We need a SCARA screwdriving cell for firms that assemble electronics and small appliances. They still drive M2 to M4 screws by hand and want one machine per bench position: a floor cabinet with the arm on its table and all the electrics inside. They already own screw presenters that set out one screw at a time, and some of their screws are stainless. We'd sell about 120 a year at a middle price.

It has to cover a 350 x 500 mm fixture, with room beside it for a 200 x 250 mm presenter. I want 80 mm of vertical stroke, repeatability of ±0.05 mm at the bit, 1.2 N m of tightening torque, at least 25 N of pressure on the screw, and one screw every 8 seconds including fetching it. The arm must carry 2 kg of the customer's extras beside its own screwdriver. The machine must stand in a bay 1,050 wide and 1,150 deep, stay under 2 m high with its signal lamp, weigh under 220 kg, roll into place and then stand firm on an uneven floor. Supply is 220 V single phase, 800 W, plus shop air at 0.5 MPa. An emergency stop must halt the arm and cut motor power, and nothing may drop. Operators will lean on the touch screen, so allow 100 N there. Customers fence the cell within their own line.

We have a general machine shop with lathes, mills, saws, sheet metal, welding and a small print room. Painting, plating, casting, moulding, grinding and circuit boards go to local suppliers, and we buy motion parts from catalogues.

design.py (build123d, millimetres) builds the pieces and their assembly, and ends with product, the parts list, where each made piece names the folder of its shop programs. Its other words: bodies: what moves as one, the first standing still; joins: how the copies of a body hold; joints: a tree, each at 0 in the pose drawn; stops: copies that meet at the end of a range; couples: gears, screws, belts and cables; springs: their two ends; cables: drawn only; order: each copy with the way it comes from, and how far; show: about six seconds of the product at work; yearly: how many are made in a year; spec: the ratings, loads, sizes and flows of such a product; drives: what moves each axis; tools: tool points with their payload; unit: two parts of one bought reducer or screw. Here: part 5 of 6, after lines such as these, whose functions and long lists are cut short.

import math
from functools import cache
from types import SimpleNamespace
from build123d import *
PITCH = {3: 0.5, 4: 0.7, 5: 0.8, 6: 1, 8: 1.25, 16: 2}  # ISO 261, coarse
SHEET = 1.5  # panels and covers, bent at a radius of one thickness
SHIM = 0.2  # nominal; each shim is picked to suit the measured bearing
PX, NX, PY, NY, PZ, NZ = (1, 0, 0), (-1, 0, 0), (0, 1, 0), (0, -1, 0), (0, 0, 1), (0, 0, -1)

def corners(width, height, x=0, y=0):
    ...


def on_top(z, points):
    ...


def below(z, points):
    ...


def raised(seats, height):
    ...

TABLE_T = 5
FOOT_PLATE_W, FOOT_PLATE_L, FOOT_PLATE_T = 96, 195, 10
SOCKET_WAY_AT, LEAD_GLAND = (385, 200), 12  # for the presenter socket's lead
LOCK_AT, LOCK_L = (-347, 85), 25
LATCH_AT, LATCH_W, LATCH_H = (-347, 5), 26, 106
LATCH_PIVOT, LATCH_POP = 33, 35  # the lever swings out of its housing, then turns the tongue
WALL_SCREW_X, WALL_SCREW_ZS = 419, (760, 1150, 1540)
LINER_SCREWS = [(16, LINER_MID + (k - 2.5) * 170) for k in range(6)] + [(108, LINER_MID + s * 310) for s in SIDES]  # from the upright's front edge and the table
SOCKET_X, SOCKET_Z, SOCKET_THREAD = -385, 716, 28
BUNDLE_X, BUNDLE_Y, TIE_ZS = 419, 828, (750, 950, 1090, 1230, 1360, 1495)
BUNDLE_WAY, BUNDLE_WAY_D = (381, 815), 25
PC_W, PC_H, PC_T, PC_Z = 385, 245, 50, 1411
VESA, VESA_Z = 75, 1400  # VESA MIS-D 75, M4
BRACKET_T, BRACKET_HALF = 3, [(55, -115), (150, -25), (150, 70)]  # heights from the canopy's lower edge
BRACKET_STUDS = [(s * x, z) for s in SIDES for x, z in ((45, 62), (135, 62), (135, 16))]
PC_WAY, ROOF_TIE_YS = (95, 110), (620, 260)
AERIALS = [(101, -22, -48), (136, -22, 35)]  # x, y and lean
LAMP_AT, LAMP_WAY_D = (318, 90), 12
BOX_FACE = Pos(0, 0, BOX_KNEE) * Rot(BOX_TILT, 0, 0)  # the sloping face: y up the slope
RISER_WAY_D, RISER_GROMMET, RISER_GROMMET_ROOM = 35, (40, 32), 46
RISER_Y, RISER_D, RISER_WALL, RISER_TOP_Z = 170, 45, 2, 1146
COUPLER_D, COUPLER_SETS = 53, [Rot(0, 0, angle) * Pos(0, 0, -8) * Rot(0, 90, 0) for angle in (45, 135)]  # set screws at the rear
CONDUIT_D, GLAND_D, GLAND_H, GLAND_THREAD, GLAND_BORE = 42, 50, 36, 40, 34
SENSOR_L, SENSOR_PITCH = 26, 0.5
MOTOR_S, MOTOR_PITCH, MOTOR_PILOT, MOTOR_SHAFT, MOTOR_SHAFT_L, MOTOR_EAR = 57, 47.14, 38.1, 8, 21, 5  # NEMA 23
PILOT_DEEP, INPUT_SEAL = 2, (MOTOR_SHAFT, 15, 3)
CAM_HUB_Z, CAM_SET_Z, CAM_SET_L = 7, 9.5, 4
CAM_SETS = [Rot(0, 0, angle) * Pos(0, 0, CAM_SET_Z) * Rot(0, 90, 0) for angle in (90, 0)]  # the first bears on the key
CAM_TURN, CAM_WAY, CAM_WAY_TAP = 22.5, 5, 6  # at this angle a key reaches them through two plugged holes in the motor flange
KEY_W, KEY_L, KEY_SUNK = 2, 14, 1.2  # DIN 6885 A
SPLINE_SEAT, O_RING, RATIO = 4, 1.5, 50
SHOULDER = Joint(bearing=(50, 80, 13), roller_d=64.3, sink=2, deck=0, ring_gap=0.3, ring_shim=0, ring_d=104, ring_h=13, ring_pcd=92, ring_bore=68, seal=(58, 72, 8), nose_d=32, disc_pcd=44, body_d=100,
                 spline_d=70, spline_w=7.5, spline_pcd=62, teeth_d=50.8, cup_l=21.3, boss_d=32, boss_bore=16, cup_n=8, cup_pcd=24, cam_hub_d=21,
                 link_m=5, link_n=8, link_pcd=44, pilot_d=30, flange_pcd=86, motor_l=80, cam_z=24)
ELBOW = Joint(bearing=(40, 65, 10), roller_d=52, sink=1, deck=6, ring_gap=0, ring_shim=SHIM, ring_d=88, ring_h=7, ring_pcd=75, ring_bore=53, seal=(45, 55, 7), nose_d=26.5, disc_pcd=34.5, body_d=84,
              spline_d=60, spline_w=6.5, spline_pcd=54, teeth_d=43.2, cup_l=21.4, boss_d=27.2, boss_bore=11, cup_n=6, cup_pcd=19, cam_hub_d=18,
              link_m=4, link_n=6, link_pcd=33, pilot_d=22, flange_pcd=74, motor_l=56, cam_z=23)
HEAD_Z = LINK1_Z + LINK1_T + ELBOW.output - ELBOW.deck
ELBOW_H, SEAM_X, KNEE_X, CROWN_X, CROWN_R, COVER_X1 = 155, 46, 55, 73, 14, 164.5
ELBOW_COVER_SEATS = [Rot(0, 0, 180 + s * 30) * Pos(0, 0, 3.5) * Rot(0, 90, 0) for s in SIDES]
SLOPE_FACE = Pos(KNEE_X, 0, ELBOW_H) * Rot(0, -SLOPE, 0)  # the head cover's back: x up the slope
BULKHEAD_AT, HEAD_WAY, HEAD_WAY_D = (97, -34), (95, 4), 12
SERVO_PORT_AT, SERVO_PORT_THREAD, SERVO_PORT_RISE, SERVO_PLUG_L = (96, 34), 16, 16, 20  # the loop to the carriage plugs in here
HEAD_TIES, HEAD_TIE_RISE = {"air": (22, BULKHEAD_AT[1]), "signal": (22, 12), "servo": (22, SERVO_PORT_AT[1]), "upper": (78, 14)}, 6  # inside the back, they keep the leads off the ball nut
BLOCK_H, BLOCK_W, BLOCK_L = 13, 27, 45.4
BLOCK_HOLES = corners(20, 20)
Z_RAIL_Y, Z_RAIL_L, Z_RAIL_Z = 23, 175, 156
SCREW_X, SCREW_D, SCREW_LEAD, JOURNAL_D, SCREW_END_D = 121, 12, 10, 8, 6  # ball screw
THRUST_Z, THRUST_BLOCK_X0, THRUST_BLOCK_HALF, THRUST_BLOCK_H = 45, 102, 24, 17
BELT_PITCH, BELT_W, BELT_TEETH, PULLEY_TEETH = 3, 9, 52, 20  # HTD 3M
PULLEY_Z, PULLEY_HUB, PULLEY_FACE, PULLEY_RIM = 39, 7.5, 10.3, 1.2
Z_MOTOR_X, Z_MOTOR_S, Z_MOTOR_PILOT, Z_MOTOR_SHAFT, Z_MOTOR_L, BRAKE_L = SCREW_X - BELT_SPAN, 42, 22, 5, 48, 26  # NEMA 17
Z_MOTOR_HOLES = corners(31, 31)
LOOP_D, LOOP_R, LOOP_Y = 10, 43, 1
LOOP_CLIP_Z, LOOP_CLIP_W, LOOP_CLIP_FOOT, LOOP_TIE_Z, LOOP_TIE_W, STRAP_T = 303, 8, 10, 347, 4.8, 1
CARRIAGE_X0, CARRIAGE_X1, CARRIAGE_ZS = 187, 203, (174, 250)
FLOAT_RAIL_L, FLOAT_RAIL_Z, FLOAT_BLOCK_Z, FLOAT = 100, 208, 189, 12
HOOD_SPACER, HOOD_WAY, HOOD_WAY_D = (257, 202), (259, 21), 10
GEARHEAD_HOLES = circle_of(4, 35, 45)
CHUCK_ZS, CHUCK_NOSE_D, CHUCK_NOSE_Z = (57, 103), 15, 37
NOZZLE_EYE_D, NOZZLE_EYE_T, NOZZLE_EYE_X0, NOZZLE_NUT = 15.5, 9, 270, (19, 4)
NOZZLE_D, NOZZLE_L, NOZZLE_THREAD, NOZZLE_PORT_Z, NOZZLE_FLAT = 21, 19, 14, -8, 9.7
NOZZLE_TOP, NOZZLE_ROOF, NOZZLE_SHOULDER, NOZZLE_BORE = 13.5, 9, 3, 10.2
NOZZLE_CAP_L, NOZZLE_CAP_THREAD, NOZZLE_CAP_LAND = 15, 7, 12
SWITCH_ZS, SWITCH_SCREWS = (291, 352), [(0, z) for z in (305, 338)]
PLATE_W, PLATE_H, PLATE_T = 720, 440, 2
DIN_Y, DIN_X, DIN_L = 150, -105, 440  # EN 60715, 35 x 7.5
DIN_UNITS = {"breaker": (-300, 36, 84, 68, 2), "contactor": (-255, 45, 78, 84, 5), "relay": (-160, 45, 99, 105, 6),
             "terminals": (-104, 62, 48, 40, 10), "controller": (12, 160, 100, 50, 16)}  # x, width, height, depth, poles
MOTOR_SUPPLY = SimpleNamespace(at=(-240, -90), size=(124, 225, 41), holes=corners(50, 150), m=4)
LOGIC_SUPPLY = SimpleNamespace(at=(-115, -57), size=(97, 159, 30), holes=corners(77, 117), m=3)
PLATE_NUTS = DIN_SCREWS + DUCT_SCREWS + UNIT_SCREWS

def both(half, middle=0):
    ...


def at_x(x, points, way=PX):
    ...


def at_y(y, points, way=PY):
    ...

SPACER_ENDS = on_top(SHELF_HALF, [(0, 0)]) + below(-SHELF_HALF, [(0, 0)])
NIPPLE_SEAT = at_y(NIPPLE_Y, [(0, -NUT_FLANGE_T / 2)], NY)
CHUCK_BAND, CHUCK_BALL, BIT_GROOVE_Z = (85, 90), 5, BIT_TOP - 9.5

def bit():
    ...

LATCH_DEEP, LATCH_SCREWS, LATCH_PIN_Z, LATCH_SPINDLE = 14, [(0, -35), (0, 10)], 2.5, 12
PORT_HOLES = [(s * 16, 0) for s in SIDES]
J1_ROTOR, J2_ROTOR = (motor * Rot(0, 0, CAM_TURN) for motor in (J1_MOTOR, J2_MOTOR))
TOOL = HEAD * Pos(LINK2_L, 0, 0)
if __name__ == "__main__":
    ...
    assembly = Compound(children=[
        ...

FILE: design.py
        TOOL * Pos(0, (CHUCK_NOSE_D - CHUCK_BALL) / 2, BIT_GROOVE_Z) * Sphere(CHUCK_BALL / 2),  # Chuck ball
        TOOL * bit(),  # Bit
    ])


# ---- Pieces, by the body that carries them

S235, DC01, AL, FREE_CUTTING, C45, STAINLESS = "mild steel S235", "steel DC01", "aluminium 6061-T6", "free-cutting steel 11SMnPb30", "steel C45", "stainless steel 303"
WHITE, PALE_BLUE, DARK_GREY, SLATE, BLACK = "#eef0ef paint", "#c5d0e6 paint", "#434541 paint", "#66748a paint", "black paint"
ANODISED, BLACK_ANODISED, BLACKENED, BRIGHT, ZINC = "aluminium", "black anodised", "blackened steel", "bright steel", "zinc steel"


def made(folder, material, finish, **more):
    return {"folder": folder, "material": material, "finish": finish, **more}


def standard(name, **more):
    return {"bought": name, **more}


def bought(name, material, finish, grams, *threads, **more):
    return {"bought": name, "material": material, "finish": finish, "grams": grams, **({"threads": list(threads)} if threads else {}), **more}


def thread(male, d, z0, z1, pitch=None, seat=Location()):
    return {"male": male, "d": d, "pitch": pitch or PITCH[d], "from": list((seat * Pos(0, 0, z0)).position), "to": list((seat * Pos(0, 0, z1)).position)}


def tapped(seats, d, depth):
    return [thread(False, d, 0, -depth, seat=seat) for seat in seats]


def weld_stud(m, length):
    return bought(f"weld stud M{m} x {length}, ISO 13918 PT, steel 4.8, copper plated", S235, "copper plated steel", round(m * m * length / 190, 1), thread(True, m, 2, length))


def rubber_grommet(hole, inner, t):
    return bought(f"rubber grommet for a {hole} mm hole, {hole} x {inner}, {t} mm panel", "rubber", "black rubber", round(hole * hole / 200, 1), flexible=True)


def shaft_seal(size):
    return bought("rotary shaft seal {} x {} x {}, type A, nbr".format(*size), "rubber NBR", "black rubber", round((size[1] ** 2 - size[0] ** 2) * size[2] / 750, 1))


def panel_device(label, name, material, finish, grams, d, pitch, nut_h):
    """A device for a round hole, and its nut."""
    return {label: bought(name, material, finish, grams, thread(True, d, -0.5, -12, pitch)), f"{label} nut": bought(name, "brass", "nickel", round(d * nut_h / 22, 1), thread(False, d, 0, nut_h, pitch))}


def shim_ring(inner, outer):
    return bought(f"shim ring {inner} x {outer} x {SHIM}, steel, DIN 988", "spring steel", BRIGHT, round((outer**2 - inner**2) / 800, 1))


def hybrid_plug(form):
    return bought(f"keyed latching motor plug, {form}, 4 power poles 10 A and 6 signal poles", "PA6", "black plastic", 6)


def home_sensor():
    return bought("inductive proximity sensor M5 x 0.5, 24 V, PNP, 1.5 mm", "stainless steel 303", BRIGHT, 4, thread(True, 5, 0, -SENSOR_L, SENSOR_PITCH))


def joint_pieces(name, j, size, torque, rating, motor, grams, housing_finish, ring_finish):
    """The pieces of a joint on its case, on its output and on its rotor."""
    reducer = f"strain wave reducer, size {size} cup set, Oldham hub with keyed 8 mm bore and two set screws, ratio {RATIO}, {torque} N m"
    bearing = "crossed roller bearing {} x {} x {}, split outer ring, {} kN".format(*j.bearing, rating)
    folder = name.lower()
    case = {"housing": made(f"{folder}_housing", AL, housing_finish), "clamp ring": made(f"{folder}_ring", C45, ring_finish), "motor flange": made(f"{folder}_motor_flange", AL, ANODISED),
            "bearing outer ring": bought(bearing, "bearing steel", "ground steel", grams[0]), "circular spline": bought(reducer, "cast iron", "grey steel", grams[2]),
            "motor": bought(motor, "laminated steel", BLACK, grams[5]), "encoder": bought(motor, "PA6", "black plastic", 40), "plug": hybrid_plug("angled"),
            "output seal": shaft_seal(j.seal), "input seal": shaft_seal(INPUT_SEAL), "O-ring": standard(f"ORING {j.spline_d}x{O_RING}"),
            "ring screw": standard("ISO10642 M4x20"), "spline screw": standard("ISO4762 M3x14"), "flange screw": standard("ISO4762 M4x30"), "motor screw": standard("ISO4762 M4x12"),
            "flange plug": standard(f"ISO4026 M{CAM_WAY}x5")}
    output = {"hub": made(f"{folder}_hub", C45, BRIGHT), "clamp disc": made(f"{folder}_disc", C45, BRIGHT), "dowel": standard("ISO2338 4x12"),
              "bearing inner ring": bought(bearing, "bearing steel", "ground steel", grams[1]), "flexspline": bought(reducer, "alloy steel", BRIGHT, grams[3]),
              "disc screw": standard("ISO10642 M3x12"), "flexspline screw": standard("ISO4762 M5x12"), "link screw": standard(f"ISO4762 M{j.link_m}x25")}
    rotor = {"motor shaft": bought(motor, STAINLESS, "ground steel", round(0.4 * (j.motor_l + MOTOR_SHAFT_L))),
             "wave generator": bought(reducer, "bearing steel", BRIGHT, grams[4], *tapped(raised(CAM_SETS, j.cam_hub_d / 2), 3, (j.cam_hub_d - MOTOR_SHAFT) / 2)),
             "key": bought(f"parallel key {KEY_W} x {KEY_W} x {KEY_L}, round ends", C45, BRIGHT, 0.4), "cam screw": standard(f"ISO4026 M3x{CAM_SET_L}")}
    return [{f"{name} {part}": entry for part, entry in parts.items()} for parts in (case, output, rotor)]


JOINT_MOTOR = "closed-loop stepper motor NEMA 23, {} N m, 48 V {} A, plain keyed shaft 8 x 21, locked front bearing for 100 N of thrust, battery-free multi-turn absolute encoder"
J1_PIECES = joint_pieces("Shoulder", SHOULDER, 20, 25, 20.9, JOINT_MOTOR.format(2.2, 4), (157, 113, 130, 56, 95, 1050), PALE_BLUE, "nickel")
J2_PIECES = joint_pieces("Elbow", ELBOW, 17, 16, 10.6, JOINT_MOTOR.format(1.2, 3), (93, 67, 75, 30, 53, 680), ANODISED, BLACKENED)

FOOT_UNIT, CASTOR_UNIT = "levelling foot M16 x 70, steel base 92, rubber pad, 800 kg", "swivel castor, top plate 60 x 60, 50 x 20 nylon, 70 kg"
FAN_UNIT, HINGE_UNIT = "cooling fan 120 x 25, 24 V 3 W, 130 m3/h", "concealed cabinet hinge, stud fixing, 100 degrees"
LOCK_UNIT, HANDLE_UNIT = "cam lock 19 x 25, cam 45, keyed alike", "flush cabinet latch 26 x 106, pop-out lever, tongue 45"
MAIN_SWITCH_UNIT, STOP_UNIT = "main switch 2-pole, 250 V 16 A, 22 mm mounting", "emergency stop mushroom button 22 mm, twist release, 2 NC, 6 A"
RESET_UNIT, RELEASE_UNIT = "push button 19 mm, momentary, yellow, 5 A", "push button 16 mm, momentary, 2 NO, dark red domed head, 3 A"
PC_UNIT, LAMP_UNIT, PENDANT_UNIT = "industrial PC with 15.6 inch touch screen, 24 V 40 W, VESA 75", "LED signal lamp 24 V 2 W, amber, on a stem", "teach pendant with keypad, 24 V 3 W"
Z_MOTOR_UNIT = "closed-loop stepper motor NEMA 17, 0.55 N m, 48 V 2 A, with 24 V spring brake of 0.4 N m and encoder"
SERVO_UNIT = "servo motor 48 V 100 W with encoder and planetary gearbox 5 to 1"
SCREW_UNIT, THRUST_UNIT = "ball screw and nut 12 x 10, thread 192 long, ends machined, 4.5 kN", "angular contact ball bearing 708, 8 x 22 x 7, sealed"
Z_GUIDE_UNIT, FLOAT_GUIDE_UNIT = (f"profile rail and carriage miniature 12, long, {length} long, 3.72 kN" for length in (Z_RAIL_L, FLOAT_RAIL_L))
CHUCK_UNIT, FITTING_UNIT = "quick-release bit chuck 1/4 inch with ball detent, 8 mm shank", "miniature push-in fitting M5, 4 mm, straight"
SWITCH_UNIT = "digital vacuum switch 24 V, in line, 4 mm ports"
GLAND_UNIT, DUCT_UNIT = "cable gland M12 x 1.5 with lock nut, 3 to 6.5 mm", "slotted wiring duct 30 x 40 with lid, 620 long"
CONDUIT_UNIT, LOOP_UNIT = "conduit gland M40 for 42 conduit, swivelling, with a slit five-hole insert", "M12 hybrid panel socket with lock nut, keyed, 12 A"
EARTH_TAG = bought("ring terminal M5, bare", "copper", "tin", 0.5)
MOUNTED_TIE = bought("cable tie 3.6 x 100 on a self-adhesive mount", "PA6", "white plastic", 1.5)
AERIAL = bought("blade aerial 2.4 GHz, screw base", "ABS", "black plastic", 18, thread(True, 6, 0, -6))
BLOCK_THREADS = tapped(on_top(BLOCK_H, BLOCK_HOLES), 3, 4)
PORT_THREADS = tapped(on_top(-SHEET, PORT_HOLES), 3, 6)


def timing_pulley(inside):
    return bought(f"timing pulley HTD 3M, {PULLEY_TEETH} teeth, 9 mm belt, bore {inside}", AL, ANODISED, 11, *tapped(at_y(7, [(0, PULLEY_HUB / 2)]), 3, 7 - inside / 2))


def enclosed_supply(name, grams, supply):
    return bought(name, "aluminium", ANODISED, grams, *tapped(below(0, supply.holes), supply.m, 5))


BODIES = {
    "cabinet": {
        "Floor pan": made("floor_pan", DC01, WHITE), "Frame post": made("frame_post", S235, WHITE), "Frame rail": made("frame_rail", S235, WHITE),
        "Plate post": made("plate_post", S235, WHITE), "Arm bed": made("arm_bed", S235, WHITE), "Door strike": made("door_strike", S235, WHITE),
        "Front panel": made("front_panel", DC01, WHITE), "Rear panel": made("rear_panel", DC01, WHITE), "Rear cover": made("rear_cover", DC01, WHITE),
        "Left panel": made("left_panel", DC01, WHITE), "Right panel": made("right_panel", DC01, WHITE), "Table top": made("table_top", S235, WHITE),
        "Foot plate": made("foot_plate", S235, WHITE, threads=[thread(False, 16, *both(FOOT_PLATE_T / 2))]), "Levelling foot": bought(FOOT_UNIT, S235, "chrome", 420, thread(True, 16, 48, 115)),
        "Foot pad": bought(FOOT_UNIT, "rubber", "#e2571e plastic", 60), "Foot nut": standard("ISO4035 M16"),
        "Castor fork": bought(CASTOR_UNIT, S235, ZINC, 180), "Castor wheel": bought(CASTOR_UNIT, "PA6", "black plastic", 35), "Castor screw": standard("ISO7380 M6x10"),
        "Hatch nut": standard("CLINCH M5"), "Hatch screw": standard("ISO7380 M5x10"),
        "Fan frame": bought(FAN_UNIT, "PBT-GF30", "black plastic", 102), "Fan guard": bought("wire finger guard for a 120 fan", S235, "chrome", 45),
        "Fan screw": standard("ISO7380 M4x35"), "Fan nut": standard("ISO4032 M4"),
        "Mains inlet": bought("IEC appliance inlet C14, 250 V 10 A, with fuse, screwed", "PA6", "black plastic", 20), "Inlet screw": standard("ISO7380 M3x10"), "Inlet nut": standard("ISO4032 M3"),
        "Filter regulator": bought("air filter-regulator with gauge and bracket, 6 mm tube, 10 bar", "aluminium", "grey plastic", 220),
        "Regulator screw": standard("ISO7380 M4x10"), "Regulator nut": standard("ISO4032 M4"), "Air grommet": rubber_grommet(12, 8, SHEET),
        "Presenter gland": bought(GLAND_UNIT, "PA6", "black plastic", 4, thread(True, LEAD_GLAND, 0, -8, 1.5)), "Presenter gland nut": bought(GLAND_UNIT, "PA6", "black plastic", 1, thread(False, LEAD_GLAND, 0, 5, 1.5)),
        **panel_device("Main switch", MAIN_SWITCH_UNIT, "PA6", "light grey plastic", 25, 22, 1.5, 6),
        "Main switch handle": bought(MAIN_SWITCH_UNIT, "PA6", "light grey plastic", 8), "Main switch contacts": bought(MAIN_SWITCH_UNIT, "PA6", "black plastic", 50),
        "Hinge stud": weld_stud(5, 10), "Hinge frame leaf": bought(HINGE_UNIT, S235, ZINC, 42), "Hinge nut": standard("ISO4032 M5"),
        "Plate stud": weld_stud(6, 16), "Electrical plate": made("electrical_plate", "galvanised steel DX51D", ZINC), "Plate washer": standard("ISO7089 M6"), "Plate nut": standard("ISO4032 M6"),
        "Earth stud": standard("STUD M5x10"), "Earth tag": EARTH_TAG, "Earth nut": standard("ISO4032 M5"), "Plate clinch nut": standard("CLINCH M4"),
        "Pendant clip": bought("cable clip 6 mm, nylon, screw fixing", "PA6", "white plastic", 0.4), "Pendant clip nut": standard("ISO4032 M3"), "Pendant clip screw": standard("ISO7380 M3x6"),
        "Mounting rail": bought(f"top hat rail EN 60715, 35 x 7.5, {DIN_L} long", S235, ZINC, 160), "Wiring duct": bought(DUCT_UNIT, "PVC", "grey plastic", 100), "Wiring duct lid": bought(DUCT_UNIT, "PVC", "grey plastic", 33),
        "Plate screw": standard("ISO7380 M4x6"), "Circuit breaker": bought("circuit breaker 2-pole, 250 V C10 A, rail clip", "PA6", "white plastic", 220),
        "Contactor": bought("contactor 4-pole 25 A with a mirror contact, coil 24 V, rail clip", "PA6", "dark grey plastic", 380),
        "Safety relay": bought("safety relay 24 V, two channels, monitored reset, instant and 0.5 s delayed contacts, rail clip", "PA6", "yellow plastic", 320),
        "Terminal blocks": bought("terminal blocks 10-way with a 5 x 20 fuse in each branch, 4 mm2, rail clip", "PA6", "grey plastic", 110),
        "Motion controller": bought("motion controller 4 axes, Ethernet and USB, 24 V 10 W, sinking inputs IEC 61131-2 type 1, sourcing outputs, rail clip", "aluminium", BLACK, 520),
        "Motor supply": enclosed_supply("switching power supply 220 V to 48 V, 600 W, 12.5 A", 980, MOTOR_SUPPLY), "Motor supply screw": standard("ISO7380 M4x6"),
        "Logic supply": enclosed_supply("switching power supply 220 V to 24 V, 150 W, 6.5 A", 480, LOGIC_SUPPLY), "Logic supply screw": standard("ISO7380 M3x6"),
        "Mains filter": bought("mains filter 250 V 10 A", S235, "nickel", 160), "Dump valve": bought("solenoid valve 3/2, 24 V 3 W, 6 mm tube", "aluminium", ANODISED, 120),
        "Stepper drive": bought("closed-loop stepper drive 48 V, 7 A peak, for absolute or incremental encoders", "aluminium", BLACK, 280), "Servo drive": bought("servo drive 48 V, 15 A peak, with torque control", "aluminium", BLACK, 520),
        "Drive plug": hybrid_plug("straight"), "Brake chopper": bought("shunt regulator 56 V with braking resistor, 50 W", "aluminium", BLACK, 150),
        "Board standoff": standard("STANDOFF M3x10"), "IO board": made("io_board", "FR4", "green plastic"), "Board screw": standard("ISO7380 M3x6"),
        "Upright stud": weld_stud(8, 16), "Left upright": made("left_upright", DC01, WHITE), "Right upright": made("right_upright", DC01, WHITE),
        "Upright shoe": made("upright_shoe", S235, WHITE), "Upright nut": standard("ISO4032 M8"), "Liner standoff": standard("STANDOFF M4x20", finish=WHITE),
        "Upright liner": made("upright_liner", DC01, WHITE), "Liner screw": standard("ISO7380 M4x8", finish=BRIGHT), "Cable tie": MOUNTED_TIE,
        "Wall nut": standard("CLINCH M5"), "Rear wall": made("rear_wall", DC01, WHITE), "Wall screw": standard("ISO7380 M5x10"), "Wall foot screw": standard("ISO7380 M5x8"),
        "Tie mount": bought("self-adhesive cable tie mount 28 x 28", "PA6", "#e2dac4 plastic", 2), "Window nut": standard("CLINCH M4"), "Window": made("window", "acrylic", "clear"), "Window screw": standard("ISO7380 M4x8", finish=BRIGHT),
        **panel_device("Presenter socket", "circular connector 28 mm, 7 poles, 24 V", "zinc", "grey steel", 90, SOCKET_THREAD, 1.5, 5),
        "Canopy roof": made("canopy_roof", DC01, WHITE), "Bracket nut": standard("ISO4032 M5"), "Bracket stud": standard("STUD M5x12"), "Lamp grommet": rubber_grommet(LAMP_WAY_D, 8, SHEET),
        "Lamp nut": standard("CLINCH M4"), "Lamp stand": bought(LAMP_UNIT, "ABS", "white plastic", 110), "Lamp lens": bought(LAMP_UNIT, "PC", "#ffd62e plastic", 35), "Lamp screw": standard("ISO4762 M4x10", finish=BRIGHT),
        "PC bracket": made("pc_bracket", S235, WHITE), "PC screw": standard("ISO7380 M4x10"), "Left aerial": AERIAL, "Right aerial": AERIAL,
        "Panel PC": bought(PC_UNIT, "aluminium", BLACK, 3600, *tapped(below(0, corners(VESA, VESA, 0, VESA_Z - PC_Z)), 4, 9), *tapped(at_y(PC_H / 2, [(x, -y - BRACKET_T) for x, y, lean in AERIALS]), 6, 7)),
        "Panel PC glass": bought(PC_UNIT, "glass", "#050506 plastic", 80), "Panel PC display": bought(PC_UNIT, "LCD module", "#24282b plastic", 220),
        "Table grommet": rubber_grommet(BUNDLE_WAY_D, 19, TABLE_T), "Riser grommet": rubber_grommet(*RISER_GROMMET, TABLE_T),
        "Fixture pin": bought("locating pin 12 mm, M5", "brass", "brass", 15, thread(True, 5, 0, -TABLE_T)),
        "Button box": made("button_box", DC01, WHITE), "Button box side": made("button_box_side", DC01, WHITE), "Button box screw": standard("ISO7380 M4x6", finish=BRIGHT),
        **panel_device("Emergency stop", STOP_UNIT, "PA6", "black plastic", 14, 22, 1.5, 6),
        "Emergency stop head": bought(STOP_UNIT, "PA6", "red plastic", 14), "Emergency stop contacts": bought(STOP_UNIT, "PA6", "grey plastic", 28),
        **panel_device("Reset button", RESET_UNIT, STAINLESS, "stainless steel", 22, 19, 1, 3), "Reset button cap": bought(RESET_UNIT, "PA6", "#e8b10c plastic", 2),
        "USB socket": bought("USB A panel socket with lead", "PVC", "light grey plastic", 12, *PORT_THREADS), "USB socket screw": standard("ISO7380 M3x6", finish=BRIGHT),
        "Pendant bumper": bought(PENDANT_UNIT, "ABS", "#ec6a1c plastic", 140), "Pendant case": bought(PENDANT_UNIT, "ABS", "#333333 plastic", 260), "Pendant keypad": bought(PENDANT_UNIT, "PET", "#b9b8b2 plastic", 15),
        "Adapter plate": made("adapter_plate", AL, WHITE), "Adapter bolt": standard("ISO4762 M8x20"), "Rating plate": made("rating_plate", "stainless steel 304", "stainless steel"),
        "Flange dowel": standard("ISO2338 6x24"), "Base flange": made("base_flange", AL, PALE_BLUE), "Flange washer": standard("ISO7089 M8"), "Flange bolt": standard("ISO4762 M8x30", finish=BRIGHT),
        "Pedestal": made("pedestal", AL, PALE_BLUE), "Pedestal screw": standard("ISO4762 M5x20"), "Riser foot": made("riser_foot", AL, BLACK_ANODISED), "Riser foot screw": standard("ISO4762 M5x20"),
        "Riser": made("riser", S235, BLACK), "Riser set screw": standard("ISO4026 M5x5"), "Coupler set screw": standard("ISO4026 M4x4"),
        "Conduit coupler": bought("set-screw conduit coupler, 45 tube to 42 conduit", "aluminium", BLACK, 70, *tapped(raised(COUPLER_SETS, COUPLER_D / 2), 4, 3.8)),
        **J1_PIECES[0], "Shoulder housing screw": standard("ISO4762 M5x25"), "Stop sleeve": made("stop_sleeve", FREE_CUTTING, ZINC), "Shoulder stop screw": standard("ISO4762 M8x16")},
    "fan": {"Fan rotor": bought(FAN_UNIT, "PBT-GF30", "dark grey plastic", 70)},
    "door": {
        "Door": made("door", DC01, WHITE), "Hinge door leaf": bought(HINGE_UNIT, S235, ZINC, 28), "Door stud": weld_stud(5, 10), "Door nut": standard("ISO4032 M5"),
        "Door earth tag": EARTH_TAG, "Lock barrel": bought(LOCK_UNIT, "zinc", "chrome", 25, thread(True, 19, 0, 1 - LOCK_L, 1)),
        "Lock nut": bought(LOCK_UNIT, S235, ZINC, 3, thread(False, 19, 0, 3, 1)), "Handle housing": bought(HANDLE_UNIT, "zinc", "#4f7f84 paint", 90, *tapped(below(-LATCH_DEEP, LATCH_SCREWS), 4, 8)),
        "Handle clamp": bought(HANDLE_UNIT, S235, ZINC, 42), "Handle screw": standard("ISO7380 M4x8")},
    "lock": {
        "Lock plug": bought(LOCK_UNIT, "zinc", "chrome", 20, *tapped(below(-LOCK_L - 1.8, [(0, 0)]), 4, 8)), "Lock cam": bought(LOCK_UNIT, S235, ZINC, 13),
        "Lock cam screw": bought(LOCK_UNIT, S235, ZINC, 2, thread(True, 4, 0, -6))},
    "latch": {
        "Handle spindle": bought(HANDLE_UNIT, "zinc", "chrome", 17, *tapped(below(-LOCK_L - 1.8, [(0, 0)]), 4, 8)), "Handle tongue": bought(HANDLE_UNIT, S235, ZINC, 13),
        "Handle tongue screw": bought(HANDLE_UNIT, S235, ZINC, 2, thread(True, 4, 0, -6))},
    "lever": {"Handle lever": bought(HANDLE_UNIT, "zinc", "chrome", 42)},
    "shoulder rotor": J1_PIECES[2],
    "first link": {
        **J1_PIECES[1], **J2_PIECES[1], "First link": made("first_link", AL, PALE_BLUE), "Link cap": made("link_cap", "stainless steel 304", "stainless steel"),
        "Link cap screw": standard("ISO10642 M3x8", finish=BRIGHT), "Link cover": made("link_cover", "aluminium 5052-H32", PALE_BLUE), "Link cover screw": standard("ISO7380 M3x8"),
        "Dog sleeve": made("stop_sleeve", FREE_CUTTING, ZINC), "Shoulder dog screw": standard("ISO4762 M8x16"), "Shoulder buffer": made("shoulder_buffer", "rubber NBR", "black rubber"),
        "Elbow stop sleeve": made("elbow_sleeve", FREE_CUTTING, ZINC), "Elbow stop screw": standard("ISO10642 M6x16"), "Elbow buffer": made("elbow_buffer", "rubber NBR", "#e6e6e2 plastic")},
    "elbow rotor": J2_PIECES[2],
    "second link": {
        **J2_PIECES[0], "Chassis": made("chassis", AL, BLACK_ANODISED), "Chassis screw": standard("ISO4762 M4x16"),
        "Elbow dog sleeve": made("elbow_sleeve", FREE_CUTTING, ZINC), "Elbow dog screw": standard("ISO10642 M6x16"), "Z plate dowel": standard("ISO2338 4x12"),
        "Elbow ring shim": shim_ring(52, 65), "Thrust shim": shim_ring(16, 22), "Belt cover": made("belt_cover", "aluminium 5052-H32", BLACK), "Belt cover screw": standard("ISO7380 M3x6"),
        "Head sensor": home_sensor(), "Head sensor nut": standard("ISO4035 M5x0.5"), "Z plate": made("z_plate", AL, ANODISED), "Z plate screw": standard("ISO4762 M5x16"),
        "Head rib": made("head_rib", AL, ANODISED), "Rib screw": standard("ISO4762 M4x14"), "Pillar": made("pillar", AL, ANODISED),
        "Z rail": bought(Z_GUIDE_UNIT, "bearing steel", "ground steel", 114), "Z rail screw": standard("ISO4762 M3x10"),
        "Thrust block": made("thrust_block", AL, ANODISED), "Thrust block screw": standard("ISO4762 M5x12"), "Thrust bearing outer ring": bought(THRUST_UNIT, "bearing steel", "ground steel", 8),
        "Top bearing outer ring": standard("BEARING 626"), "Buffer": bought("urethane buffer ring 14 x 24 x 20", "TPU", "#d9a441 plastic", 7),
        "Motor plate": made("motor_plate", AL, ANODISED), "Motor plate screw": standard("ISO4762 M3x10"),
        "Z motor": bought(Z_MOTOR_UNIT, "laminated steel", BLACK, 350, *tapped(on_top(0, Z_MOTOR_HOLES), 3, 5)), "Z brake": bought(Z_MOTOR_UNIT, S235, ZINC, 170),
        "Z encoder": bought(Z_MOTOR_UNIT, "PA6", "black plastic", 40), "Z plug": hybrid_plug("angled"), "Z motor screw": standard("ISO4762 M3x8"),
        "Timing belt": bought(f"timing belt round-tooth 3 mm, 9 wide, endless, {BELT_TEETH * BELT_PITCH} long, {BELT_TEETH} teeth", "rubber", "black rubber", 3, flexible=True),
        "Top block": made("top_block", AL, BLACK_ANODISED), "Top block screw": standard("ISO4762 M4x16"), "Mast": made("mast", AL, DARK_GREY), "Mast screw": standard("ISO4762 M4x16"),
        "Vacuum ejector": bought("vacuum ejector 24 l/min, 0.8 bar, with solenoid valve 24 V 1 W", "PBT-GF30", "black plastic", 45), "Ejector screw": standard("ISO4762 M3x30"),
        "Loop clip": bought(f"cable clip {LOOP_D} mm, nylon, screw fixing", "PA6", "black plastic", 0.5), "Loop clip screw": standard("ISO4762 M3x8"), "Head tie": MOUNTED_TIE,
        "Slide foot": made("slide_foot", AL, BLACK_ANODISED), "Slide cover": made("slide_cover", AL, BLACK_ANODISED), "Slide cover screw": standard("ISO4762 M4x12"),
        "Elbow cover": made("elbow_cover", DC01, DARK_GREY), "Elbow cap": made("elbow_cap", DC01, DARK_GREY), "Elbow cap screw": standard("ISO7380 M4x10"),
        "Elbow cover screw": standard("ISO7380 M3x6", finish=BRIGHT),
        "Conduit gland": bought(CONDUIT_UNIT, "PA6", "black plastic", 34, thread(True, GLAND_THREAD, 0, -7, 1.5)),
        "Conduit gland nut": bought(CONDUIT_UNIT, "PA6", "black plastic", 4, thread(False, GLAND_THREAD, 0, 5, 1.5)), "Conduit gland insert": bought(CONDUIT_UNIT, "rubber NBR", "black rubber", 7),
        "Head cover back": made("head_cover_back", DC01, DARK_GREY), "Head cover side": made("head_cover_side", DC01, DARK_GREY), "Head cover screw": standard("ISO7380 M3x6", finish=BRIGHT),
        "Loop socket": bought(LOOP_UNIT, "brass", "nickel", 16, thread(True, SERVO_PORT_THREAD, -0.5, -12, 1.5), thread(True, 12, 3, 11, 1)),
        "Loop socket nut": bought(LOOP_UNIT, "brass", "nickel", 2.5, thread(False, SERVO_PORT_THREAD, 0, 3, 1.5)),
        "Loop plug": bought("M12 hybrid plug, angled, keyed, moulded on a drag-chain lead, 12 A", "PA6", "black plastic", 10, thread(False, 12, 3.5, 11, 1)),
        "Head grommet": rubber_grommet(HEAD_WAY_D, 8, SHEET), **panel_device("Air bulkhead", "push-in bulkhead union M12, 6 mm", "brass", "brass", 18, 12, 1, 4),
        **panel_device("Brake release", RELEASE_UNIT, "PA6", "black plastic", 6, 16, 1, 3), "Brake release head": bought(RELEASE_UNIT, "PA6", "#7d1420 plastic", 4),
        "Head terminal block": bought("through-panel terminal block, 10 poles, 8 A", "PA6", "#5d8a45 plastic", 12, *PORT_THREADS), "Head terminal screw": standard("ISO7380 M3x6")},
    "z rotor": {
        "Z motor shaft": bought(Z_MOTOR_UNIT, STAINLESS, "ground steel", 11), "Motor pulley": timing_pulley(Z_MOTOR_SHAFT), "Motor pulley screw": standard("ISO4026 M3x4")},
    "z screw": {
        "Ball screw": bought(SCREW_UNIT, "bearing steel", BRIGHT, 175, thread(True, JOURNAL_D, PULLEY_Z, THRUST_Z + 1, 1)), "Ball screw lock nut": standard("ISO4035 M8x1"),
        "Thrust bearing inner ring": bought(THRUST_UNIT, "bearing steel", "ground steel", 4), "Top bearing inner ring": standard("BEARING 626"),
        "Screw pulley": timing_pulley(SCREW_END_D), "Screw pulley screw": standard("ISO4026 M3x4")},
    "carriage": {
        "Ball nut": bought(SCREW_UNIT, "bearing steel", "grey steel", 137, *tapped(NIPPLE_SEAT, 6, 7.5)), "Grease nipple": bought("cone-type lubricator M6 x 1, straight, 7 across flats", S235, ZINC, 3.1, thread(True, 6, 0, -5.5)),
        "Carriage dowel": standard("ISO2338 5x12"), "Nut housing": made("nut_housing", AL, ANODISED), "Ball nut screw": standard("ISO4762 M4x16"),
        "Z block": bought(Z_GUIDE_UNIT, "bearing steel", "ground steel", 54, *BLOCK_THREADS), "Saddle": made("saddle", AL, BLACK_ANODISED), "Saddle screw": standard("ISO4762 M3x8"),
        "Nut housing screw": standard("ISO4762 M4x12"), "Carriage plate": made("carriage_plate", AL, BLACK_ANODISED), "Carriage screw": standard("ISO4762 M4x20"),
        "Spine": made("spine", AL, ANODISED), "Spine screw": standard("ISO4762 M4x10"), "Tool plate": made("tool_plate", AL, BLACK_ANODISED), "Tool plate screw": standard("ISO4762 M4x16"),
        "Float rail": bought(FLOAT_GUIDE_UNIT, "bearing steel", "ground steel", 65), "Float rail screw": standard("ISO4762 M3x10"),
        "Spring seat": made("spring_seat", "stainless steel 304", "stainless steel"), "Spring seat screw": standard("ISO4762 M3x10"),
        "Vacuum switch": bought(SWITCH_UNIT, "PBT-GF30", "#c9c1b2 plastic", 50, *tapped(at_x(CARRIAGE_X1, SWITCH_SCREWS, NX), 3, 6)),
        "Vacuum switch display": bought(SWITCH_UNIT, "PC", "#35c3ea plastic", 1), "Vacuum switch screw": standard("ISO4762 M3x10"),
        "Loop tie": bought(f"cable tie {LOOP_TIE_W} x 200, double loop", "PA6", "black plastic", 1.2),
        "Vacuum filter": bought("in-line vacuum filter with holder, 4 mm tube", "PC", "#e4e4e0 plastic", 20), "Vacuum filter screw": standard("ISO4762 M3x10"),
        "Nozzle arm": made("nozzle_arm", AL, BLACK_ANODISED), "Nozzle arm screw": standard("ISO4762 M4x14"), "Nozzle arm dowel": standard("ISO2338 4x12"),
        "Nozzle nut": bought("thin lock nut M14 x 1, 19 across flats, 4 high", S235, BLACKENED, 5, thread(False, NOZZLE_THREAD, 0, NOZZLE_NUT[1], 1)),
        "Bit bush": made("bit_bush", "acetal (POM)", "dark grey plastic"),
        "Nozzle body": made("nozzle_body", FREE_CUTTING, BLACKENED, threads=[thread(False, NOZZLE_THREAD, -NOZZLE_L, NOZZLE_CAP_THREAD - NOZZLE_L, 1), thread(True, NOZZLE_THREAD, NOZZLE_EYE_T - 1, NOZZLE_TOP, 1)]),
        "Nozzle cap": made("nozzle_cap", FREE_CUTTING, BLACKENED, threads=[thread(True, NOZZLE_THREAD, 2, NOZZLE_CAP_THREAD, 1)]),
        "Nozzle fitting": bought(FITTING_UNIT, "brass", "nickel", 4, thread(True, 5, 0, -4)), "Nozzle fitting collar": bought(FITTING_UNIT, "acetal (POM)", "#4a62c4 plastic", 0.4),
        "Sleeve spring": made("sleeve_spring", "spring steel", BRIGHT)},
    "sleeve": {"Suction sleeve": made("suction_sleeve", STAINLESS, "stainless steel")},

    "driver": {
        "Float block": bought(FLOAT_GUIDE_UNIT, "bearing steel", "ground steel", 54, *BLOCK_THREADS), "Driver slide": made("driver_slide", AL, BLACK_ANODISED),
        "Driver slide screw": standard("ISO4762 M3x12"), "Float pin": bought("shoulder screw 4 x 40, M3, 12.9", "alloy steel 12.9", BLACKENED, 5, thread(True, 3, 0, -7)),
        "Float stop": bought("spacer sleeve 4.1 x 6 x 24", S235, BLACKENED, 3), "Float spring": made("float_spring", "spring steel", BLACKENED),
        "Driver shelf": made("driver_shelf", AL, BLACK_ANODISED), "Driver shelf screw": standard("ISO4762 M4x20"),
        "Gearhead": bought(SERVO_UNIT, "aluminium", ANODISED, 260, *tapped(on_top(0, GEARHEAD_HOLES), 3, 8)), "Servo motor": bought(SERVO_UNIT, "laminated steel", BLACK, 420),
        "Gearhead screw": standard("ISO4762 M3x16"), "Driver cover": made("driver_cover", DC01, SLATE), "Driver cover back": made("driver_cover_back", DC01, SLATE),
        "Driver cover screw": standard("ISO7380 M3x6", finish=BRIGHT), "Servo plug": hybrid_plug("angled"), "Driver grommet": rubber_grommet(HOOD_WAY_D, 6, SHEET),
        "Driver cover spacer": bought("hexagon standoff M3 x 60, female-female, 5.5 across flats, brass", "brass", "brass", 12.5, *tapped(SPACER_ENDS, 3, 8))},
    "spindle": {
        "Spindle shaft": bought(SERVO_UNIT, "alloy steel", "ground steel", 18), "Coupling": made("coupling", C45, BLACKENED), "Coupling set screw": standard("ISO4026 M4x8"),
        "Chuck": bought(CHUCK_UNIT, "alloy steel", BRIGHT, 90), "Chuck sleeve": bought(CHUCK_UNIT, "alloy steel", BLACKENED, 35), "Chuck collar": bought(CHUCK_UNIT, "alloy steel", BLACKENED, 18),
        "Chuck ball": bought(CHUCK_UNIT, "bearing steel", BRIGHT, 0.5), "Bit": bought("screwdriver bit PH1, 1/4 inch E6.3, 4 x 150, hardened", "tool steel", BRIGHT, 22)},
}


# ---- Order of assembly


def each(name, last, first=1, step=1):
    return [f"{name}-{k}" for k in range(first, last + 1, step)]


def copies(*names):
    """A bare name stands for its first copy."""
    return [copy if copy[0] == "@" or copy[-1].isdigit() else f"{copy}-1" for name in names for copy in ([name] if isinstance(name, str) else name)]


def start(*names):
    return {"put": copies(*names)}


def put(way, travel, *names):
    return {"put": copies(*names), "from": list(way), "travel": travel}


def lead(path, *names):
    """The whole way of a piece, from its place outward."""
    return {"put": copies(*names), "path": path}


def group(name, *steps):
    return {"group": name, "steps": list(steps)}


def opposite(way):
    return tuple(-v for v in way)


def joint_steps(name, j, rotor, out, *carrier):
    """A joint is built aside from its hub; carrier is what its clamp ring screws down with it."""
    back, ways = opposite(out), [[round(v, 4) for v in Plane(rotor * seat).z_dir] for seat in CAM_SETS]
    return [
        # the wave generator's height is set with a gauge on the flange's rim
        group(f"{name} drive", start(f"{name} motor flange"), put(back, 10, f"{name} input seal"), put(back, 30, f"{name} motor", f"{name} encoder", f"{name} motor shaft"),
              put(back, 100, each(f"{name} motor screw", 4)), lead([[round(3 * v, 2) for v in ways[0]], [0, 0, 20 * out[2]]], f"{name} key"), put(out, 20, f"{name} wave generator"),
              *[put(way, travel, f"{name} {screw}-{k}") for screw, travel in (("cam screw", j.body_d / 2), ("flange plug", 10)) for k, way in enumerate(ways, 1)]),
        group(f"{name} seal ring", start(f"{name} clamp ring"), put(out, 15, f"{name} output seal")),
        group(name, start(f"{name} hub"), put(out, 15, f"{name} dowel"), put(back, 30, f"{name} bearing inner ring", f"{name} bearing outer ring"),
              put(back, 15, f"{name} clamp disc"), put(back, 15, each(f"{name} disc screw", j.cup_n)), put(back, 60, f"{name} housing"), put(back, 40, f"{name} flexspline"),
              put(back, 50, each(f"{name} flexspline screw", j.cup_n)), put(back, 15, f"{name} circular spline"),
              put(back, 20, each(f"{name} spline screw", 12)), put(back, 15, f"{name} O-ring"), *carrier, put(out, 30, f"@{name} seal ring"), put(out, 25, each(f"{name} ring screw", 8)),
              put(back, 30, f"@{name} drive"), put(back, 110, each(f"{name} flange screw", 4)))]


SLOPE_OUT = tuple(round(v, 3) for v in Plane(SLOPE_FACE).z_dir)
BOX_OUT = tuple(round(v, 3) for v in Plane(BOX_FACE).z_dir)


def of_side(name, k, count):
    """The copies on the left (1) or the right (2) upright."""
    return each(name, k * count, (k - 1) * count + 1)


def upright_steps(side, k, outward):
    return group(f"{side} upright", start(f"{side} upright"), put(opposite(outward), 50, f"Upright shoe-{k}"),
                 put(outward, 25, of_side("Liner standoff", k, len(LINER_SCREWS))), put(NY, 8, of_side("Wall nut", k, len(WALL_SCREW_ZS))))


def earth_steps(k):
    return [put(way, 15, f"Earth {part}-{k}") for way, part in ((PY, "stud"), (NY, "tag"), (NY, "nut"))]


WALL_TIES, CEILING_TIES = each("Cable tie", len(TIE_ZS)), each("Cable tie", len(TIE_ZS + ROOF_TIE_YS), len(TIE_ZS) + 1)
BY_HATCH = [[0, -30, 0], [-300, 0, 0], [0, 130, 0]]
OVER_PLATE, LATCH_OVER_PLATE = ([[0, 60, 0], [300, 0, 0], [0, 0, PLATE_H / 2 + 18 - y], [0, 500, 0], [0, 0, -150], [0, 400, 0]] for y in (LOCK_AT[1], LATCH_AT[1] + LATCH_PIVOT))
ORDER = [
    start("Floor pan"), put(PZ, 50, each("Frame post", 4)), put(PZ, 600, "Frame rail-1", "Frame rail-5"), put(PZ, 600, "Frame rail-7", "Frame rail-9"), put(PZ, 100, "Frame rail-3"),
    put(PZ, 50, each("Plate post", 2)), put(PZ, 50, "Frame rail-2", "Frame rail-6"), put(PZ, 50, "Frame rail-8", "Frame rail-10"), put(PZ, 50, "Frame rail-4"), put(PZ, 30, "Arm bed"),
    put(PX, 40, "Door strike"), put(NX, 20, each("Hinge stud", 4)), put(NY, 20, each("Plate stud", 4)), put(NY, 30, "Front panel"),
    group("rear panel", start("Rear panel"), put(NY, 8, each("Hatch nut", 8)), put(PY, 15, each("Earth stud", 3, 2))), put(PY, 30, "@rear panel"), put(NX, 10, "Left panel"), put(PX, 10, "Right panel"),
    put(PZ, 20, "Table top"), put(PZ, 20, each("Upright stud", 4)), put(NZ, 20, each("Foot plate", 4)),
    put(NZ, 20, each("Castor fork", 4), each("Castor wheel", 4)), put(NZ, 15, each("Castor screw", 16)), put(NZ, 20, each("Foot nut", 4)), put(NZ, 70, each("Levelling foot", 4), each("Foot pad", 4)),
    put(PZ, 15, each("Table grommet", 3), "Riser grommet"), put(PZ, 10, "Fixture pin"),

    group("electrics", start("Electrical plate"), put(PY, 15, each("Board standoff", 4), each("Plate clinch nut", len(PLATE_NUTS))), *earth_steps(1),
          put(PY, 15, "Pendant clip"), put(PZ, 90, "Pendant clip nut"), put(NY, 10, "Pendant clip screw"),
          put(NY, 20, "Mounting rail", "Wiring duct", "Mains filter", "Dump valve", each("Stepper drive", 3), "Servo drive", "Brake chopper", "Motor supply", "Logic supply", "IO board"),
          put(NY, 10, each("Plate screw", len(PLATE_NUTS)), each("Board screw", 4)), put(PY, 10, each("Motor supply screw", 4), each("Logic supply screw", 4)), put(NZ, 10, each("Drive plug", 4)),
          put(NX, 430, "Motion controller"), put(NX, 270, "Terminal blocks"), put(NX, 200, "Safety relay"), put(NX, 150, "Contactor-2"), put(NX, 110, "Contactor-1"), put(NX, 60, "Circuit breaker"),
          put(NY, 80, "Wiring duct lid")),
    put(NY, 500, "@electrics"), put(NY, 20, each("Plate washer", 4)), put(NY, 20, each("Plate nut", 4)),
    lead(BY_HATCH, "Fan frame", "Fan rotor"), put(PY, 40, each("Fan screw", 4)), lead(BY_HATCH, "Fan guard"), lead(BY_HATCH, each("Fan nut", 4)),
    put(PY, 40, "Mains inlet", "Filter regulator", "Air grommet"), put(PY, 15, each("Inlet screw", 2), each("Regulator screw", 2)), lead(BY_HATCH, each("Inlet nut", 2), each("Regulator nut", 2)),
    lead(BY_HATCH, each("Earth tag", 3, 2)), lead(BY_HATCH, each("Earth nut", 3, 2)), put(PY, 15, "Presenter gland"), lead([[0, -30, 0], [300, 0, 0], [0, 130, 0]], "Presenter gland nut"),
    put(PX, 20, "Main switch", "Main switch handle"), *[lead([[-100, 0, 0], [0, -200, 0]], f"Main switch {part}") for part in ("nut", "contacts")],
    put(NX, 20, each("Hinge frame leaf", 2), each("Hinge door leaf", 2)), put(NX, 12, each("Hinge nut", 4)),
    group("door", start("Door"), put(PY, 15, each("Door stud", 5)), put(PY, 15, "Door earth tag"), put(PY, 15, "Door nut-5"), put(NY, 35, "Lock barrel", "Lock plug"), put(PY, 30, "Lock nut"),
          put(NY, 35, "Handle housing", "Handle spindle", "Handle lever"), put(PY, 20, "Handle clamp"), put(PY, 12, each("Handle screw", 2))),
    put(NY, 40, "@door"), lead([[0, 60, 0], [20, 0, 0], [0, 640, 0], [-400, 0, 0], [0, 250, 0]], each("Door nut", 4)), lead(OVER_PLATE, "Lock cam"), lead(OVER_PLATE, "Lock cam screw"),
    lead(LATCH_OVER_PLATE, "Handle tongue"), lead(LATCH_OVER_PLATE, "Handle tongue screw"),
    group("rear cover", start("Rear cover"), *earth_steps(4)), put(PY, 20, "@rear cover"), put(PY, 15, each("Hatch screw", 8)),

    put(PZ, 30, "Adapter plate"), put(PZ, 30, each("Adapter bolt", 4), each("Flange dowel", 2), "Rating plate"),
    group("base", start("Base flange"), put(PZ, 20, "Pedestal", "Riser foot"), put(NZ, 25, each("Pedestal screw", 6)), put(PZ, 25, each("Riser foot screw", 4))),
    put(PZ, 30, "@base"), put(PZ, 10, each("Flange washer", 6)), put(PZ, 35, each("Flange bolt", 6)),
    *joint_steps("Shoulder", SHOULDER, J1_ROTOR, PZ), group("plugged shoulder", start("@Shoulder"), put(PX, 15, "Shoulder plug")),
    put(PZ, 180, "@plugged shoulder"), put(PZ, 30, each("Shoulder housing screw", 6), each("Stop sleeve", 2)), put(PZ, 20, each("Shoulder stop screw", 2)),
    group("first link", start("First link"), put(NZ, 10, "Link cover", "Dog sleeve"), put(NZ, 20, each("Link cover screw", 3), "Shoulder dog screw", "Shoulder buffer"),
          put(PZ, 15, "Elbow stop sleeve"), put(PZ, 20, "Elbow stop screw", "Elbow buffer")),
    put(PZ, 30, "@first link"), put(PZ, 60, each("Shoulder link screw", SHOULDER.link_n)), put(PZ, 10, "Link cap-1"), put(PZ, 12, each("Link cap screw", 4)),

    *joint_steps("Elbow", ELBOW, J2_ROTOR, NZ, put(NZ, 15, "Elbow ring shim"), put(NZ, 30, "Chassis")),
    group("ball screw", start("Ball screw", "Ball nut"), put(PZ, 70, "Nut housing"), put(NZ, 20, each("Ball nut screw", 4)), put(NY, 10, "Grease nipple")),
    group("z drive", start("Thrust block"), put(NZ, 20, "Thrust shim"), put(NZ, 20, "Thrust bearing outer ring-2", "Thrust bearing inner ring-2"), put(NZ, 15, "Thrust bearing outer ring-1", "Thrust bearing inner ring-1"),
          put(PZ, 25, "Buffer-1"), put(PZ, 70, "@ball screw"), put(NZ, 30, "Ball screw lock nut"), put(NZ, 30, "Motor plate"), put(NZ, 15, each("Motor plate screw", 4)),
          put(PZ, 30, "Z motor", "Z brake", "Z encoder", "Z motor shaft"), put(NZ, 12, each("Z motor screw", 4)), put(NZ, 25, "Motor pulley", "Screw pulley"),
          put(PY, 10, "Motor pulley screw", "Screw pulley screw"), {"put": copies("Timing belt"), "in_place": "wound"}),  # laid over the rims with the motor slid in
    group("top", start("Top block"), put(NZ, 12, "Top bearing outer ring", "Top bearing inner ring"), put(NZ, 25, "Buffer-2"), put(PZ, 10, "Mast"), put(NZ, 20, each("Mast screw", 2))),
    group("slide", start("Z plate"), put(NX, 15, each("Z plate dowel", 4, 3)), put(PZ, 15, each("Z plate dowel", 6, 5)), put(NX, 30, "Head sensor"), put(NX, 20, "Head sensor nut"),
          put(PX, 15, each("Z rail", 2)), put(PX, 15, each("Z rail screw", 14)), put(PZ, 65, each("Z block", 2)),
          put(NX, 40, "@z drive"), put(PX, 20, each("Thrust block screw", 2)), put(NX, 20, each("Head rib", 2)), put(PX, 20, each("Rib screw", 4)),
          put(PX, 20, "Saddle"), put(PX, 15, each("Saddle screw", 8), each("Nut housing screw", 2)), put(PZ, 35, "@top"), put(PZ, 20, each("Top block screw", 2))),
    group("elbow cover", start("Elbow cover"), put(PZ, 10, "Elbow cap"), put(PZ, 15, "Conduit gland"), put(NZ, 10, "Conduit gland nut"), put(PZ, 30, "Conduit gland insert")),
    group("head cover", start("Head cover back"), put(PZ, 20, "Head grommet", "Air bulkhead", "Loop socket"),
          lead([[0, 0, -15], [100, 0, 0]], "Air bulkhead nut", "Loop socket nut"), put(SLOPE_OUT, 20, "Brake release", "Brake release head"),
          lead([[-20 * v for v in SLOPE_OUT], [120, 0, 0]], "Brake release nut", "Head terminal block", each("Head tie", len(HEAD_TIES))), put(SLOPE_OUT, 10, each("Head terminal screw", 2))),
    group("head", start("@Elbow"), put(NZ, 10, "Elbow dog sleeve"), put(NZ, 20, "Elbow dog screw"), put(PZ, 15, each("Z plate dowel", 2)), put(PZ, 40, "@slide"), put(NZ, 20, each("Z plate screw", 3)),
          put(PX, 30, "Slide foot"), put(PZ, 20, each("Pillar", 2)), put(NZ, 20, each("Chassis screw", 8)), put(PX, 20, "Slide cover"), put(PX, 15, each("Slide cover screw", 4)),
          put(NZ, 10, "Belt cover"), put(NZ, 12, each("Belt cover screw", 2))),
    put(PZ, 30, "@head"), put(NZ, 60, each("Elbow link screw", ELBOW.link_n)), put(NZ, 10, "Link cap-2"), put(NZ, 12, each("Link cap screw", 8, 5)),
    put(PZ, 70, "Riser"), put(PX, 10, each("Riser set screw", 2)), put(PZ, 20, "Conduit coupler"), *[put((x, 0.707, 0), 10, f"Coupler set screw-{k}") for k, x in ((1, 0.707), (2, -0.707))],
    # the head is wired with its sides off
    put(PZ, 270, "@head cover"), put(PZ, 10, each("Head cover screw", 8, 7), "Loop plug"), put(NY, 40, "Elbow plug", "Z plug"), put(NX, 110, "@elbow cover"), put(PZ, 12, each("Elbow cap screw", 2)),
    *[put([round(v, 3) for v in Plane(seat).z_dir], 10, f"Elbow cover screw-{k}") for k, seat in enumerate(ELBOW_COVER_SEATS, 1)],
    put(NY, 20, "Head cover side-1"), put(PY, 20, "Head cover side-2"), put(NY, 10, each("Head cover screw", 3)), put(PY, 10, each("Head cover screw", 6, 4)),
    put(PX, 20, "Vacuum ejector", "Loop clip"), put(PX, 40, each("Ejector screw", 2), "Loop clip screw"),

    group("driver slide", start("Driver slide"), put(PX, 20, "Driver shelf"), put(NX, 25, each("Driver shelf screw", 2))),
    group("spindle", start("Gearhead", "Servo motor", "Spindle shaft"), put(NZ, 15, "Coupling"), put(NZ, 15, "Chuck", "Chuck sleeve", "Chuck collar", "Chuck ball"), put(PY, 12, each("Coupling set screw", 2))),
    group("driver cover", start("Driver cover"), put(PY, 70, "Driver cover spacer"), put(NY, 10, "Driver cover screw-3"), put(PZ, 10, "Driver grommet")),
    group("tool", start("Carriage plate"), put(NX, 15, each("Carriage dowel", 2)), put(PX, 15, "Spine", each("Carriage dowel", 4, 3)), put(PX, 15, each("Spine screw", 2), each("Nozzle arm dowel", 2)),
          put(PX, 15, "Tool plate", "Nozzle arm", "Vacuum filter"),
          put(PX, 20, each("Tool plate screw", 4)), put(PX, 12, each("Vacuum filter screw", 2)), put(NX, 20, each("Nozzle arm screw", 2)),
          put(PX, 15, "Float rail"), put(PX, 15, each("Float rail screw", 4)), put(PZ, 100, "Float block"), put(PX, 20, "@driver slide"), put(PX, 20, each("Driver slide screw", 4)),
          put(PZ, 30, "Float stop"), put(PZ, 40, "Float spring"), put(PZ, 10, "Spring seat"), put(PZ, 15, each("Spring seat screw", 2)), put(PZ, 50, "Float pin"),
          put(PZ, 120, "@spindle"), lead([[0, 0, -25], [0, 60, 0]], each("Gearhead screw", 2)), lead([[0, 0, -25], [0, -60, 0]], each("Gearhead screw", 4, 3)),
          put(NY, 70, "@driver cover"), put(NY, 10, each("Driver cover screw", 2)), lead([[-6, 0, 0], [0, 30, 0]], "Servo plug"), put(PY, 10, "Driver cover back"), put(PY, 10, each("Driver cover screw", 6, 4)),
          put(NZ, 20, "Nozzle body"), lead([[0, 0, 8], [40, 0, 0]], "Nozzle nut"), put(NX, 10, "Nozzle fitting", "Nozzle fitting collar"),
          {**put(NZ, 100, "Bit"), "aside": {"Chuck sleeve-1": [0, 0, -5], "Chuck ball-1": [0, 1, 0]}}, put(NZ, 90, "Bit bush"),
          put(NZ, 85, "Sleeve spring"), put(NZ, 80, "Suction sleeve"), put(NZ, 70, "Nozzle cap"), put(PX, 20, "Vacuum switch", "Vacuum switch display"), put(NX, 15, each("Vacuum switch screw", 2)),
          put(PZ, 15, "Loop tie")),
    put(PX, 40, "@tool"), put(PX, 25, each("Carriage screw", 4)),

    upright_steps("Left", 1, NX), upright_steps("Right", 2, PX), group("roof", start("Canopy roof"), put(NZ, 8, each("Lamp nut", 3))),
    group("canopy", start("@roof"), put(NX, 50, "@Left upright"), put(PX, 50, "@Right upright"),
          *[lead([[s * 50, 0, 0], [0, 0, -30], [0, 200, 0]], pieces) for k, s in ((1, 1), (2, -1)) for pieces in (f"Upright liner-{k}", of_side("Liner screw", k, len(LINER_SCREWS)))],
          lead([[-50, 0, 0], [0, 200, 0]], WALL_TIES), put(NZ, 930, CEILING_TIES)),
    put(PZ, 30, "@canopy"), put(PZ, 20, each("Upright nut", 4)),
    group("wall", start("Rear wall"), put(PY, 8, each("Window nut", 4)), put(NY, 20, "Window", "Presenter socket", "Tie mount"), put(NY, 12, each("Window screw", 4)), put(PY, 20, "Presenter socket nut")),
    put(PY, 80, "@wall"), put(PY, 15, each("Wall screw", 6)), put(PZ, 10, each("Wall foot screw", 2)),
    put(PZ, 10, "Lamp grommet"), put(PZ, 20, "Lamp stand", "Lamp lens"), put(PZ, 12, each("Lamp screw", 3)),
    group("panel PC", start("PC bracket"), put(NY, 15, each("Bracket stud", len(BRACKET_STUDS))), put(NY, 20, "Panel PC", "Panel PC glass", "Panel PC display"),
          put(PY, 15, each("PC screw", 4)), put(PZ, 10, "Right aerial"), put(PZ, 10, "Left aerial")),
    put(NY, 100, "@panel PC"), lead([[0, 45, 0], [0, 0, -100]], each("Bracket nut", len(BRACKET_STUDS))),
    group("button box", start("Button box"), put(NX, 10, "Button box side-1"), put(PX, 10, "Button box side-2"), put(NZ, 20, each("USB socket", 3)), put(PZ, 10, each("USB socket screw", 6)),
          put(BOX_OUT, 35, "Emergency stop", "Emergency stop head", "Reset button", "Reset button cap"), put(opposite(BOX_OUT), 32, "Emergency stop nut", "Reset button nut"),
          put(opposite(BOX_OUT), 10, "Emergency stop contacts")),
    put(PZ, 30, "@button box"), put(PZ, 10, each("Button box screw", 4)), put(PZ, 30, "Pendant bumper", "Pendant case", "Pendant keypad"),
]


def all_copies(steps):
    return [copy for step in steps for copy in (all_copies(step["steps"]) if "group" in step else step["put"]) if copy[0] != "@"]


def joined(how, first, *others):
    return [[a, b, how] for a in copies(first) for b in copies(*others)]


JOINS = [
    *joined("weld", each("Frame rail", 2), "Frame post-1", "Frame post-3"), *joined("weld", each("Frame rail", 6, 5), "Frame post-2", "Frame post-4"),
    *joined("weld", each("Frame rail", 8, 7), "Frame post-1", "Frame post-2"), *joined("weld", each("Frame rail", 10, 9), "Frame post-3", "Frame post-4"),
    *joined("weld", "Frame rail-3", each("Frame rail", 9, 7, 2), each("Plate post", 2)), *joined("weld", "Frame rail-4", each("Frame rail", 10, 8, 2), each("Plate post", 2)),
    *joined("weld", "Floor pan", each("Frame rail", 9, 1, 2), each("Foot plate", 4)), *joined("weld", "Table top", each("Frame rail", 10, 2, 2), "Arm bed"), *joined("weld", each("Upright stud", 4), "Table top"),
    *joined("weld", "Arm bed", each("Frame rail", 8, 4, 2)), *joined("weld", "Frame post-1", "Door strike", "Front panel", "Left panel"), *joined("weld", "Frame post-2", "Rear panel", "Left panel"),
    *joined("weld", "Frame post-3", "Front panel", "Right panel", each("Hinge stud", 4)), *joined("weld", "Frame post-4", "Rear panel", "Right panel"),
    *joined("weld", "Plate post-1", each("Plate stud", 2)), *joined("weld", "Plate post-2", each("Plate stud", 4, 3)),
    *joined("weld", "Canopy roof", "Left upright", "Right upright"), *joined("weld", "Button box", each("Button box side", 2)), *joined("weld", "Elbow cover", "Elbow cap"),
    *joined("weld", "Left upright", "Upright shoe-1"), *joined("weld", "Right upright", "Upright shoe-2"), *joined("weld", each("Door stud", 5), "Door"),
    *joined("press", "Rear panel", each("Hatch nut", 8), each("Earth stud", 3, 2)), *joined("press", "Rear cover", "Earth stud-4"),
    *joined("press", "Electrical plate", each("Board standoff", 4), each("Plate clinch nut", len(PLATE_NUTS)), "Earth stud"),
    *[join for k, side in ((1, "Left"), (2, "Right")) for join in joined("press", f"{side} upright", of_side("Liner standoff", k, len(LINER_SCREWS)), of_side("Wall nut", k, len(WALL_SCREW_ZS)))],
    *joined("press", "Rear wall", each("Window nut", 4)), *joined("press", "Canopy roof", each("Lamp nut", 3)), *joined("press", "PC bracket", each("Bracket stud", len(BRACKET_STUDS))),
    *joined("press", "Adapter plate", each("Flange dowel", 2)), *joined("glue", "Ball screw", "Top bearing inner ring"),  # retaining compound
    *joined("press", "Chassis", each("Z plate dowel", 2)), *joined("press", "Z plate", each("Z plate dowel", 6, 3)), *joined("press", "Carriage plate", each("Carriage dowel", 4)),
    *joined("press", "Spine", each("Nozzle arm dowel", 2)),
    *[[f"{name} encoder-1", f"{name} plug-1", "snap"] for name in ("Shoulder", "Elbow", "Z")], *joined("snap", "Servo motor", "Servo plug"),
    *[[drive, plug, "snap"] for drive, plug in zip(copies(each("Stepper drive", 3), "Servo drive"), each("Drive plug", 4))],
    *[[f"{name} {a}-1", f"{name} {b}-1", "press"] for name in ("Shoulder", "Elbow") for a, b in (("hub", "dowel"), ("clamp ring", "output seal"), ("motor flange", "input seal"))],
    *joined("clamp", "Mounting rail", "Circuit breaker", each("Contactor", 2), "Safety relay", "Terminal blocks", "Motion controller"),
    *joined("tie", "Loop tie", "Vacuum switch", "Spine"), *joined("glue", "Head cover back", each("Head tie", len(HEAD_TIES))),
    *joined("glue", "Adapter plate", "Rating plate"), *joined("glue", "Upright liner-2", WALL_TIES), *joined("glue", "Canopy roof", CEILING_TIES), *joined("glue", "Rear wall", "Tie mount"),
    *joined("glue", "Thrust block", "Buffer-1"), *joined("glue", "Top block", "Buffer-2"), *joined("glue", "First link", "Shoulder buffer", "Elbow buffer"), *joined("rests", "Pendant bumper", "Table top"),
]


# ---- Cables and tubes


def point(frame, x=0, y=0, z=0):
    return [round(v, 2) for v in (frame * Pos(x, y, z)).position]


def via(frame, *corners):
    return [point(frame, *corner) for corner in corners]


def cable(d, finish, *runs):
    """Each run is a body and its corners, which are rounded at three diameters; between two runs the cable hangs free."""
    through = []
    for body, corners in runs if isinstance(runs[0], tuple) else [("cabinet", sum(runs, []))]:
        points = [Vector(corner) for corner in corners]
        ways = [(b - a).normalized() for a, b in zip(points, points[1:])]
        stations = [(points[0], ways[0])]
        for corner, before, after in zip(points[1:], ways, ways[1:]):
            reach = 3.05 * d * math.tan(math.radians(before.get_angle(after)) / 2)
            stations += [(corner - before * reach, before), (corner + after * reach, after)]
        through += [[body, [round(v, 2) for v in place], [round(v, 3) for v in way]] for place, way in stations + [(points[-1], ways[-1])]]
    return {"d": d, "finish": finish, "through": through}


# The conduit arches in two quarter circles, 715 long between coupler and gland: high enough for the head to fold under it
ARCH_ZS = (RISER_TOP_Z + 26, HEAD_Z + ELBOW_H + GLAND_H + 4)
OVER, UNDER, BEHIND = PLATE_H / 2 + 18, -PLATE_H / 2 - 19, -70  # ways round the electrical plate
TERMINALS = {kind: both(unit[2] / 2, DIN_Y) for kind, unit in DIN_UNITS.items()}  # y of a unit's lower and upper terminals
